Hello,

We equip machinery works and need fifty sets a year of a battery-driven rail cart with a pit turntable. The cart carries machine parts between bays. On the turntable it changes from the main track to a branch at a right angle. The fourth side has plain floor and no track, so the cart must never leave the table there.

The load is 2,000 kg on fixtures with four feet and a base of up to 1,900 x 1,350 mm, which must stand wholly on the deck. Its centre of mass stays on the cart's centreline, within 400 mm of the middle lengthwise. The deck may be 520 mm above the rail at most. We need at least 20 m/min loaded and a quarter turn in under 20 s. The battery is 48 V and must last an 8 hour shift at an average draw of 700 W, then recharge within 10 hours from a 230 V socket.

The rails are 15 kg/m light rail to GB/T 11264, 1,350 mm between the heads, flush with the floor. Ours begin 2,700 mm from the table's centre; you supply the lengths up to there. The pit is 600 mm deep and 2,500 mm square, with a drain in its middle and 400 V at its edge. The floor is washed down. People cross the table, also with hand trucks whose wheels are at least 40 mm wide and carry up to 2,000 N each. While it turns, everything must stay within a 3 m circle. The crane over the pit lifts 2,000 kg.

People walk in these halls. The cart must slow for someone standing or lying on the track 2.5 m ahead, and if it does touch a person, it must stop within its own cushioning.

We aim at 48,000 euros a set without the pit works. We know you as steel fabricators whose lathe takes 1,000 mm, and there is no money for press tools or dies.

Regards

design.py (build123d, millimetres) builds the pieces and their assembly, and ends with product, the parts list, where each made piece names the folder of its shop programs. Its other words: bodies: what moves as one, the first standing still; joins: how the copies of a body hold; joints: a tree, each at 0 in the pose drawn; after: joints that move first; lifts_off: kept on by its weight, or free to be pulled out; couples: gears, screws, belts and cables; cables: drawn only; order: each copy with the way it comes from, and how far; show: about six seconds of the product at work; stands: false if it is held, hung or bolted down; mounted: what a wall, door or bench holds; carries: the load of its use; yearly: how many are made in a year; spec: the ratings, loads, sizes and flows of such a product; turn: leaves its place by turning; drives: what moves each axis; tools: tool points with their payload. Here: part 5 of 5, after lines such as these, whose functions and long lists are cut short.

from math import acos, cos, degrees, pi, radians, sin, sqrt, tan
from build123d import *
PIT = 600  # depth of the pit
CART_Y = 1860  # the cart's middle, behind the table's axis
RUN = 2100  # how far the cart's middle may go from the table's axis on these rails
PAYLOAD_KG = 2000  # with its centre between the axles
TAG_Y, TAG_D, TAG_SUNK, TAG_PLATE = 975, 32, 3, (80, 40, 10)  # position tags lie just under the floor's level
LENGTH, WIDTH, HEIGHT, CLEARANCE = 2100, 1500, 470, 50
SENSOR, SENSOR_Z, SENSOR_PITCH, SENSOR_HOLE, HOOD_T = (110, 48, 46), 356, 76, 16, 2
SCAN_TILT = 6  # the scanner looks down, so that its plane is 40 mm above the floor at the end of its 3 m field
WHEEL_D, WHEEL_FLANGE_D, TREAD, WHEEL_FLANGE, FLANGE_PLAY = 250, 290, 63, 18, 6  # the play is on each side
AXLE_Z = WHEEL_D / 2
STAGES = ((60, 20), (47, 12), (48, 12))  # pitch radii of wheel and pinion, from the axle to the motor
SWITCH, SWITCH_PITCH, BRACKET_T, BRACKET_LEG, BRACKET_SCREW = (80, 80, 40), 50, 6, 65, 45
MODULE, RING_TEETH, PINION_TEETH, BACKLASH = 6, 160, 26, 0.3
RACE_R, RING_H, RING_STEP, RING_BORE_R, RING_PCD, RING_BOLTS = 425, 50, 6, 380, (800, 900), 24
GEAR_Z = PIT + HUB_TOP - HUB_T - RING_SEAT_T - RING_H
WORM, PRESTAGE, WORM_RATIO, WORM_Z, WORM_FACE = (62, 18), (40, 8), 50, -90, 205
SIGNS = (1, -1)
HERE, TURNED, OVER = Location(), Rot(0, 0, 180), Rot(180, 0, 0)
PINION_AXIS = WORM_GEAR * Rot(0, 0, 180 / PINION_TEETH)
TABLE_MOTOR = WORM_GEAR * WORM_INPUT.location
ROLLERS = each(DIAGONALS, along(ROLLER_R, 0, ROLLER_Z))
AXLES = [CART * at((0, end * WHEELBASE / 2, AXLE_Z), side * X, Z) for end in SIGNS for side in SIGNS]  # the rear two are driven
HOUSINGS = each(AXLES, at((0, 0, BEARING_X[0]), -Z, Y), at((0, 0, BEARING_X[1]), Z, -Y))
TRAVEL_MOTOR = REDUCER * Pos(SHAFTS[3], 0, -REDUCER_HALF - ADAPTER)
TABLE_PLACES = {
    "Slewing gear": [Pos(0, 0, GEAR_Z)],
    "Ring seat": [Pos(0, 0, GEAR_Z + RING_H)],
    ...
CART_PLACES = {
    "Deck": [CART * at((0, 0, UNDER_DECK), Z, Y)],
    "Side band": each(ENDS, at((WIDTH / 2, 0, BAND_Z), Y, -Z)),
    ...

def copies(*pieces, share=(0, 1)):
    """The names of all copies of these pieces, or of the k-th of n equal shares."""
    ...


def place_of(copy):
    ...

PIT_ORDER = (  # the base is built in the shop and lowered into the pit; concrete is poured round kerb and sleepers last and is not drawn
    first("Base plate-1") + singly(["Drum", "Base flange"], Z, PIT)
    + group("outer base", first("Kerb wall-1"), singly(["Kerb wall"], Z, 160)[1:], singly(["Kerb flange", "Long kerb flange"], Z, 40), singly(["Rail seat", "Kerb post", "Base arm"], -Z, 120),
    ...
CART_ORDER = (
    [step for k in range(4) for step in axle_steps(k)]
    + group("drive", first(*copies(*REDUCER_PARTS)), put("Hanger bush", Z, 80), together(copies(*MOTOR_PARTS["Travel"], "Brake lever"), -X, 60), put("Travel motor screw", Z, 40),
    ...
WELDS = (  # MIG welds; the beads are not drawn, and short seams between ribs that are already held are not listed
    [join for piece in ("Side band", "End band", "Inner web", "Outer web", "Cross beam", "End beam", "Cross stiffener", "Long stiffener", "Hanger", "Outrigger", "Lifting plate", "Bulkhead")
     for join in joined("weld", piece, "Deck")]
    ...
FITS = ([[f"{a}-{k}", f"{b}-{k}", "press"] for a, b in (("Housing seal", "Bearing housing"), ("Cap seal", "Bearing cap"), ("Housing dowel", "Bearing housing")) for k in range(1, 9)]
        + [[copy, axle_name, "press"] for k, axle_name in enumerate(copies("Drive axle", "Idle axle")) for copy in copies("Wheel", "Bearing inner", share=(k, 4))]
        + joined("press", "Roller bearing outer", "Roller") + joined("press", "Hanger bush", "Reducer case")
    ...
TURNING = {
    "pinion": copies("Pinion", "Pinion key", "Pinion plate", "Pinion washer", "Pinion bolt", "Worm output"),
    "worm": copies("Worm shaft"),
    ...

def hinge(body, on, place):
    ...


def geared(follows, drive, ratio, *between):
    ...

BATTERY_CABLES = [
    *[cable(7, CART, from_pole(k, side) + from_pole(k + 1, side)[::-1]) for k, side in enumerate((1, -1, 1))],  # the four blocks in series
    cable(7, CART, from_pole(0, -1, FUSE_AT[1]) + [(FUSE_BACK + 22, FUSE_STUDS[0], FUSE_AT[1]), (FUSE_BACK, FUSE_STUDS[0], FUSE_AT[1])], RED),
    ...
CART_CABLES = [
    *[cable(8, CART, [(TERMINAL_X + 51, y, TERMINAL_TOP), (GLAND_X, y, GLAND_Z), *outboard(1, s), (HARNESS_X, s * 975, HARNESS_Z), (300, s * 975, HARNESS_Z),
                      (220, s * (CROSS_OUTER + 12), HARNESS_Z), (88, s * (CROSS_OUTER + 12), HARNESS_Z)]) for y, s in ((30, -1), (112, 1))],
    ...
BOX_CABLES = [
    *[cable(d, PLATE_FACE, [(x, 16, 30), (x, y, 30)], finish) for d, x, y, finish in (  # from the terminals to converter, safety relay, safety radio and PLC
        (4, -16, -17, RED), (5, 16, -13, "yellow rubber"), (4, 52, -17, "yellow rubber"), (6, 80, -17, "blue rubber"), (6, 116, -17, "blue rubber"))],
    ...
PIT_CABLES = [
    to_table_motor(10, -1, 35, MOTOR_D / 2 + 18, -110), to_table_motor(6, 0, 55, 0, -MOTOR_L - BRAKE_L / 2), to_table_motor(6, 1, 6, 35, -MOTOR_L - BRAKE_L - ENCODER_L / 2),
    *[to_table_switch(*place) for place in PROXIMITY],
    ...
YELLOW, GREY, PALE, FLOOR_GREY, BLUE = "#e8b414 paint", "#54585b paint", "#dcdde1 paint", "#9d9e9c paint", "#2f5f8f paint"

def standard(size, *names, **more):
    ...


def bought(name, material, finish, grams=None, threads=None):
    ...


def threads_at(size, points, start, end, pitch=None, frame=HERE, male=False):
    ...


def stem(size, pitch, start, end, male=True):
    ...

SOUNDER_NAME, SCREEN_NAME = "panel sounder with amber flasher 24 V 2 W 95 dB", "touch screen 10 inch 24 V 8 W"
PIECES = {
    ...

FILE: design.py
    "Contact block": bought("contact block 2 NC with M22 collar", "PA6", "black plastic", 50, stem(22, 1.5, 0, 14, male=False)),
    "Status lamp": bought("LED dome lamp 22 mm, green, 24 V 1 W", "PC", "#7df09a plastic", 50, stem(22, 1.5, 0, -20)),
    "Key switch": bought("key switch 22 mm, 24 V", "zinc", "chrome", 60, stem(22, 1.5, 0, -20)),
    **{name: bought("panel nut M22 x 1.5", "brass", "nickel", threads=stem(22, 1.5, 0, 5, male=False)) for name in ("Lamp nut", "Key switch nut")},
    "Sounder": bought(SOUNDER_NAME, "ABS", "black plastic", 200),
    "Sounder lens": bought(SOUNDER_NAME, "PC", "#c8703c plastic", 15),
    "Obstacle sensor": bought(f"safety laser scanner 180 degrees on a {SCAN_TILT} degree wedge foot, with slowing and stop fields to 3 m, 24 V 3 W", "PC", "black plastic", 250,
                              threads_at(5, [(s * SENSOR_PITCH / 2, 0) for s in SIGNS], 0, 10)),
    "Safety edge": bought("pressure-sensitive safety edge 30 x 98, 8k2", "rubber EPDM", "black rubber"),
    "Touch screen": bought(SCREEN_NAME, "ABS", "#eeeef0 plastic", 1000),
    "Screen glass": bought(SCREEN_NAME, "glass", "#7d8286 plastic"),
    "Screen clamp": bought("clamp frame for a 10 inch touch screen", "PA6", "black plastic"),
    "Position switch": bought("RFID read head 80 x 80 for flush mounting in steel, range 70 mm, 24 V", "PA6", "yellow plastic", 400,
                              threads_at(5, [(s * SWITCH_PITCH / 2, 0) for s in SIGNS], 0, 12)),
    **{name: bought(f"RFID position tag for mounting on steel, {how}, M8", "PA6", "black plastic", threads=stem(8, 1.25, 0, -TAG_PLATE[2]))
       for name, how in (("Table tag", "flat"), ("Track tag", "on a post"))},
    "Proximity switch": bought("inductive switch M18, range 12 mm, 24 V", "brass", "nickel", 70, stem(18, 1, 0, -55)),
    "Switch nut": bought("sensor nut M18 x 1", "brass", "nickel", threads=stem(18, 1, 0, 4, male=False)),
    "Pin washer": bought("large washer ISO 7093 M10", "steel", "zinc steel"),
    **standard("ISO7040 M16", "Hanger nut"),
    **standard("ISO10511 M4", "Sounder nut", "Inlet nut"),
    **standard("STUD M6x12", "Panel earth stud", finish=GREY),
    **standard("ISO7040 M6", "Panel earth nut"),
    **standard("ISO7040 M5", "Carrier nut", "Hood nut"),
    **standard("ISO4032 M12", "Track nut"),
    **standard("ISO10642 M8x35", "Filler screw"),
    **standard("ISO4017 M12x40", "Track bolt"),
    **standard("ISO10642 M8x25", "Cover screw", "Shoe screw", "Clamp screw"),
    **standard("ISO2338 10x24", "Housing dowel"),
    **standard("ISO4017 M10x20", "Pin bolt"),
    **standard("ISO4017 M12x25", "Fork bolt"),
    **standard("ISO4017 M12x35", "Worm case bolt", "Table clip bolt"),
    **standard("ISO4017 M16x40", "Levelling screw", "Arm bolt"),
    **standard("ISO4017 M16x45", "Housing bolt", "Frame bolt", "Pinion bolt", "Axle bolt"),
    **standard("ISO4017 M16x100", "Inner ring bolt"),
    **standard("ISO4017 M16x110", "Outer ring bolt"),
    **standard("ISO4017 M16x80", "Hanger bolt"),
    **standard("ISO4017 M8x12", "Base earth bolt", "Table earth bolt", "Frame earth bolt", "Pole bolt"),
    **standard("ISO4017 M8x16", "Runner bolt"),
    **standard("ISO4017 M8x25", "Tray bolt"),
    **standard("ISO4026 M8x16", "Spindle screw", "Eye plug"),
    **standard("ISO4035 M20x1.5", "Gland nut"),
    **standard("ISO4762 M10x25", "Table motor screw", "Travel motor screw"),
    **standard("ISO4762 M10x30", "Flag screw"),
    **standard("ISO7089 M10", "Flag washer"),
    **standard("ISO4762 M5x10", "Pit box screw", "Unit screw", "Junction screw", "Fitting screw"),
    **standard("ISO4762 M5x12", "Switch screw", "Sensor screw"),
    **standard("ISO4762 M8x12", "Bracket screw"),
    **standard("ISO4762 M8x16", "Slide screw"),
    **standard("ISO4762 M8x20", "Cap screw"),
    **standard("ISO7380 M3x6", "Board screw"),
    **standard("ISO7380 M4x14", "Sounder screw", finish="zinc steel"),
    **standard("ISO7380 M4x16", "Inlet screw", finish="zinc steel"),
    **standard("ISO7380 M6x16", "Box cover screw", finish="zinc steel"),
    **standard("ISO7380 M5x8", "Rail screw"),
    **standard("ISO7380 M5x12", "Carrier screw", "Hood screw", finish="zinc steel"),
    **standard("ISO7380 M6x12", "Plate screw"),
    **standard("ISO7380 M8x12", "Charger screw", "Box screw"),
    **standard("STANDOFF M3x12", "Board standoff"),
    **standard("STANDOFF M6x12", "Plate standoff"),
    **standard("ISO7380 M6x10", "Panel screw", finish=GREY),
}

TRAVEL_RATIO = STAGES[0][0] * STAGES[1][0] * STAGES[2][0] / (STAGES[0][1] * STAGES[1][1] * STAGES[2][1])
TABLE_RATIO = RING_TEETH / PINION_TEETH * WORM_RATIO * PRESTAGE[0] / PRESTAGE[1]
RAIL_FORCE = round(3.5 * TRAVEL_RATIO * 0.9 * 1000 / AXLE_Z)  # N, from the motor's 3.5 N m at 90 %
TABLE_TORQUE = round(3.75 * TABLE_RATIO * 0.53)  # N m, from the motor's 3.75 N m at 53 %

product = {
    "name": "Rail guided transfer cart, 2 t, with pit turntable",
    "yearly": 50,
    "pieces": PIECES,
    "bodies": {"pit": ["Base plate-1"], "table": copies(*TABLE_PLACES),
               "cart": [copy for copy in copies(*CART_PLACES) if copy not in sum(TURNING.values(), [])], **TURNING},
    "joins": WELDS + FITS,
    "joints": [
        hinge("table", "pit", Pos(0, 0, GEAR_Z + RING_H / 2)) | {"name": "turn", "range": [-180, 180], "after": {"travel": -CART_Y}},
        {"name": "travel", "type": "slide", "on": "table", "moves": "cart", "at": [0, CART_Y, PIT], "axis": [0, 1, 0], "range": [-RUN - CART_Y, RUN - CART_Y], "lifts_off": True},
        hinge("driven axle", "cart", AXLES[0]), hinge("right idle wheel", "cart", HOUSINGS[5]), hinge("left idle wheel", "cart", HOUSINGS[7]),
        hinge("slow shaft", "cart", place_of("Reducer slow shaft-1")), hinge("fast shaft", "cart", place_of("Reducer fast shaft-1")), hinge("travel rotor", "cart", TRAVEL_MOTOR),
        hinge("pinion", "pit", PINION_AXIS), hinge("worm", "pit", place_of("Worm shaft-1")), hinge("table rotor", "pit", TABLE_MOTOR * OVER),
        # The rollers touch their shoes only as an axle enters the table; nothing drives them
        *[hinge(f"roller {k + 1}", "pit", place) for k, place in enumerate(ROLLERS)]],
    "couples": [
        {"follows": "driven axle", "drive": "travel", "between": ["Wheel-1", "Right floor rail-1"], "friction": True},
        {"follows": "right idle wheel", "drive": "travel", "between": ["Wheel-3", "Right floor rail-1"], "friction": True},
        {"follows": "left idle wheel", "drive": "travel", "between": ["Wheel-4", "Left floor rail-1"], "friction": True},
        geared("slow shaft", "driven axle", -STAGES[0][0] / STAGES[0][1], "Reducer slow shaft", "Reducer sleeve"),
        geared("fast shaft", "slow shaft", -STAGES[1][0] / STAGES[1][1], "Reducer fast shaft", "Reducer slow shaft"),
        geared("travel rotor", "fast shaft", -STAGES[2][0] / STAGES[2][1], "Reducer input", "Reducer fast shaft"),
        {"follows": "pinion", "drive": "turn", "ratio": -RING_TEETH / PINION_TEETH, "between": ["Pinion-1", "Slewing gear-1"]},
        geared("worm", "pinion", WORM_RATIO, "Worm shaft", "Worm output"),
        geared("table rotor", "worm", -PRESTAGE[0] / PRESTAGE[1], "Worm input", "Worm shaft")],
    "drives": [
        {"joint": "travel", "by": ["Travel stator-1", "Travel rotor-1"], "rated": RAIL_FORCE, "peak": 2 * RAIL_FORCE, "speed": round(1500 / 60 / TRAVEL_RATIO * pi * WHEEL_D), "brake": True},
        {"joint": "turn", "by": ["Table stator-1", "Table rotor-1"], "rated": TABLE_TORQUE, "peak": 2 * TABLE_TORQUE, "speed": round(1400 * 6 / TABLE_RATIO, 1), "brake": True}],
    "tools": [{"on": "Deck-1", "at": [0, CART_Y, PIT + HEIGHT], "payload_kg": PAYLOAD_KG}],
    "carries": [{"on": ["Deck-1"], "newtons": PAYLOAD_KG * 9.81}],
    "stands": False,
    "mounted": copies("Sleeper"),  # base plate and arm feet are anchored and grouted too, on the pit's floor, by the site's anchors, which are not drawn
    # Screws without a lock washer or a nylon-insert nut are set with medium thread locker; the slewing ring's are class 10.9, held by their preload on hardened spacers.
    # Service on the rails: the battery's plug is pulled through the left panel; behind that panel lie the fuse and the drawer, which runs out to its slides' stops with about 50 N.
    #   The brake's release lever lies behind the rear panel, and is held while the cart is pushed. Only the travel drive needs the cart on stands.
    #   The leads to the end panels, the inlet's panel and the box's cover hang in loops, so that each can be drawn off and unplugged from behind.
    #   All gland caps are turned from inside the control box, and each cable leaves its gland in a straight line through a grommet.
    #   The flags are set from above, with a side or end cover off: each is slid until its switch drops out 2 mm past the place where the rails are in line.
    #   Under the centre cover the ring is greased, and the pinion is lifted out through the hub plate; motor and reducer then come out one by one under an end cover.
    # Rails of the cart:
    #   48 V, 150 Ah, from four blocks in series by 10 mm2 leads: 60 A fuse in the drawer, plug, 40 A breaker, contactor, motor controller;
    #   the motor takes 14 A, and is limited to 28 A, by 2 x 2.5 mm2.
    #   24 V, 5 A, from the converter behind the breaker: PLC, both radios, touch screen, key switch, safety relay, sensors, and the output board.
    #   230 V, 6 A, from the inlet to the charger, whose 48 V, 20 A lead ends on the battery's terminals in the box; the inlet's earth goes to a bolt on the frame and a stud on its panel.
    #   The output board drives the brake (1 A, its own cable), the lamps and the sounders (0.4 A) on the PLC's orders; the encoder's cable goes to the motor controller.
    #   A trunk cable runs to the junction at each end, and from there a lead to each stop button, safety edge, obstacle sensor, position switch, lamp and sounder.
    # Stopping: the safety relay drops the contactor and opens the brake's lead, and the brake's springs stop the cart.
    #   The buttons always trip it. Edge and scanner trip it only for travel toward their own end, so the cart can back off; both ends count while the table turns.
    #   The scanner's plane slopes to the floor: it cuts a 70 mm leg from 3 to 2.7 m ahead, and a lying person of 200 mm from 3 to 1.5 m. Anything in this field
    #   slows the cart to 100 mm/s, and it keeps to that for 3 m after the last echo, so that the edge meets at that speed what has passed under the plane. The 0.6 m field stops it.
    #   The safety radio repeats the relay's two channels in the table's cabinet, where they cut the table's motor and set its brake; a lost link is a stop.
    # Interlock, by the same link: the table turns only while both position switches read its tags, or the cart stands behind a track's inner tag;
    #   it may pass that tag, or leave the table, only by a rail end that the flags show in line with a track. Two of the four switches name the stop:
    #     both outer, 0 degrees: the table's rear end to track 0, its front end to track 180;   left outer and right inner, 90: its rear end to track 90;
    #     both inner, 180: its rear end to track 180, its front end to track 0;   left inner and right outer, 270: its front end to track 90.
    #   Any other pattern, or one that the table's encoder contradicts, opens no end. Each tag has its own number, so the cart knows its track, or which way it stands on the table.
    #   The outer tags start the cart's slowing, and all tags reset its count.
    # Rails of the table, from a cabinet with inverter, fuses, safety radio and stop button that is left out, ending in the pit box:
    #   400 V, 1.6 A to the motor; 24 V to its brake (1 A), its encoder and the four switches. The base is earthed from the box, and the turning part by a strap on the axis.
    # A cable of several cores is drawn as one, and the wires in the control box as bundles
    "cables": BATTERY_CABLES + CART_CABLES + BOX_CABLES + PIT_CABLES,
    "order": PIT_ORDER + CART_ORDER,
    "show": [{"light": True, "seconds": 0.4}, {"move": {"travel": -CART_Y}, "seconds": 2}, {"move": {"turn": 90}, "seconds": 2}, {"move": {"travel": 0}, "seconds": 2}],
    "spec": {"grams": 3250000, "volts": 48, "watts": 700, "run_hours": 8},
}
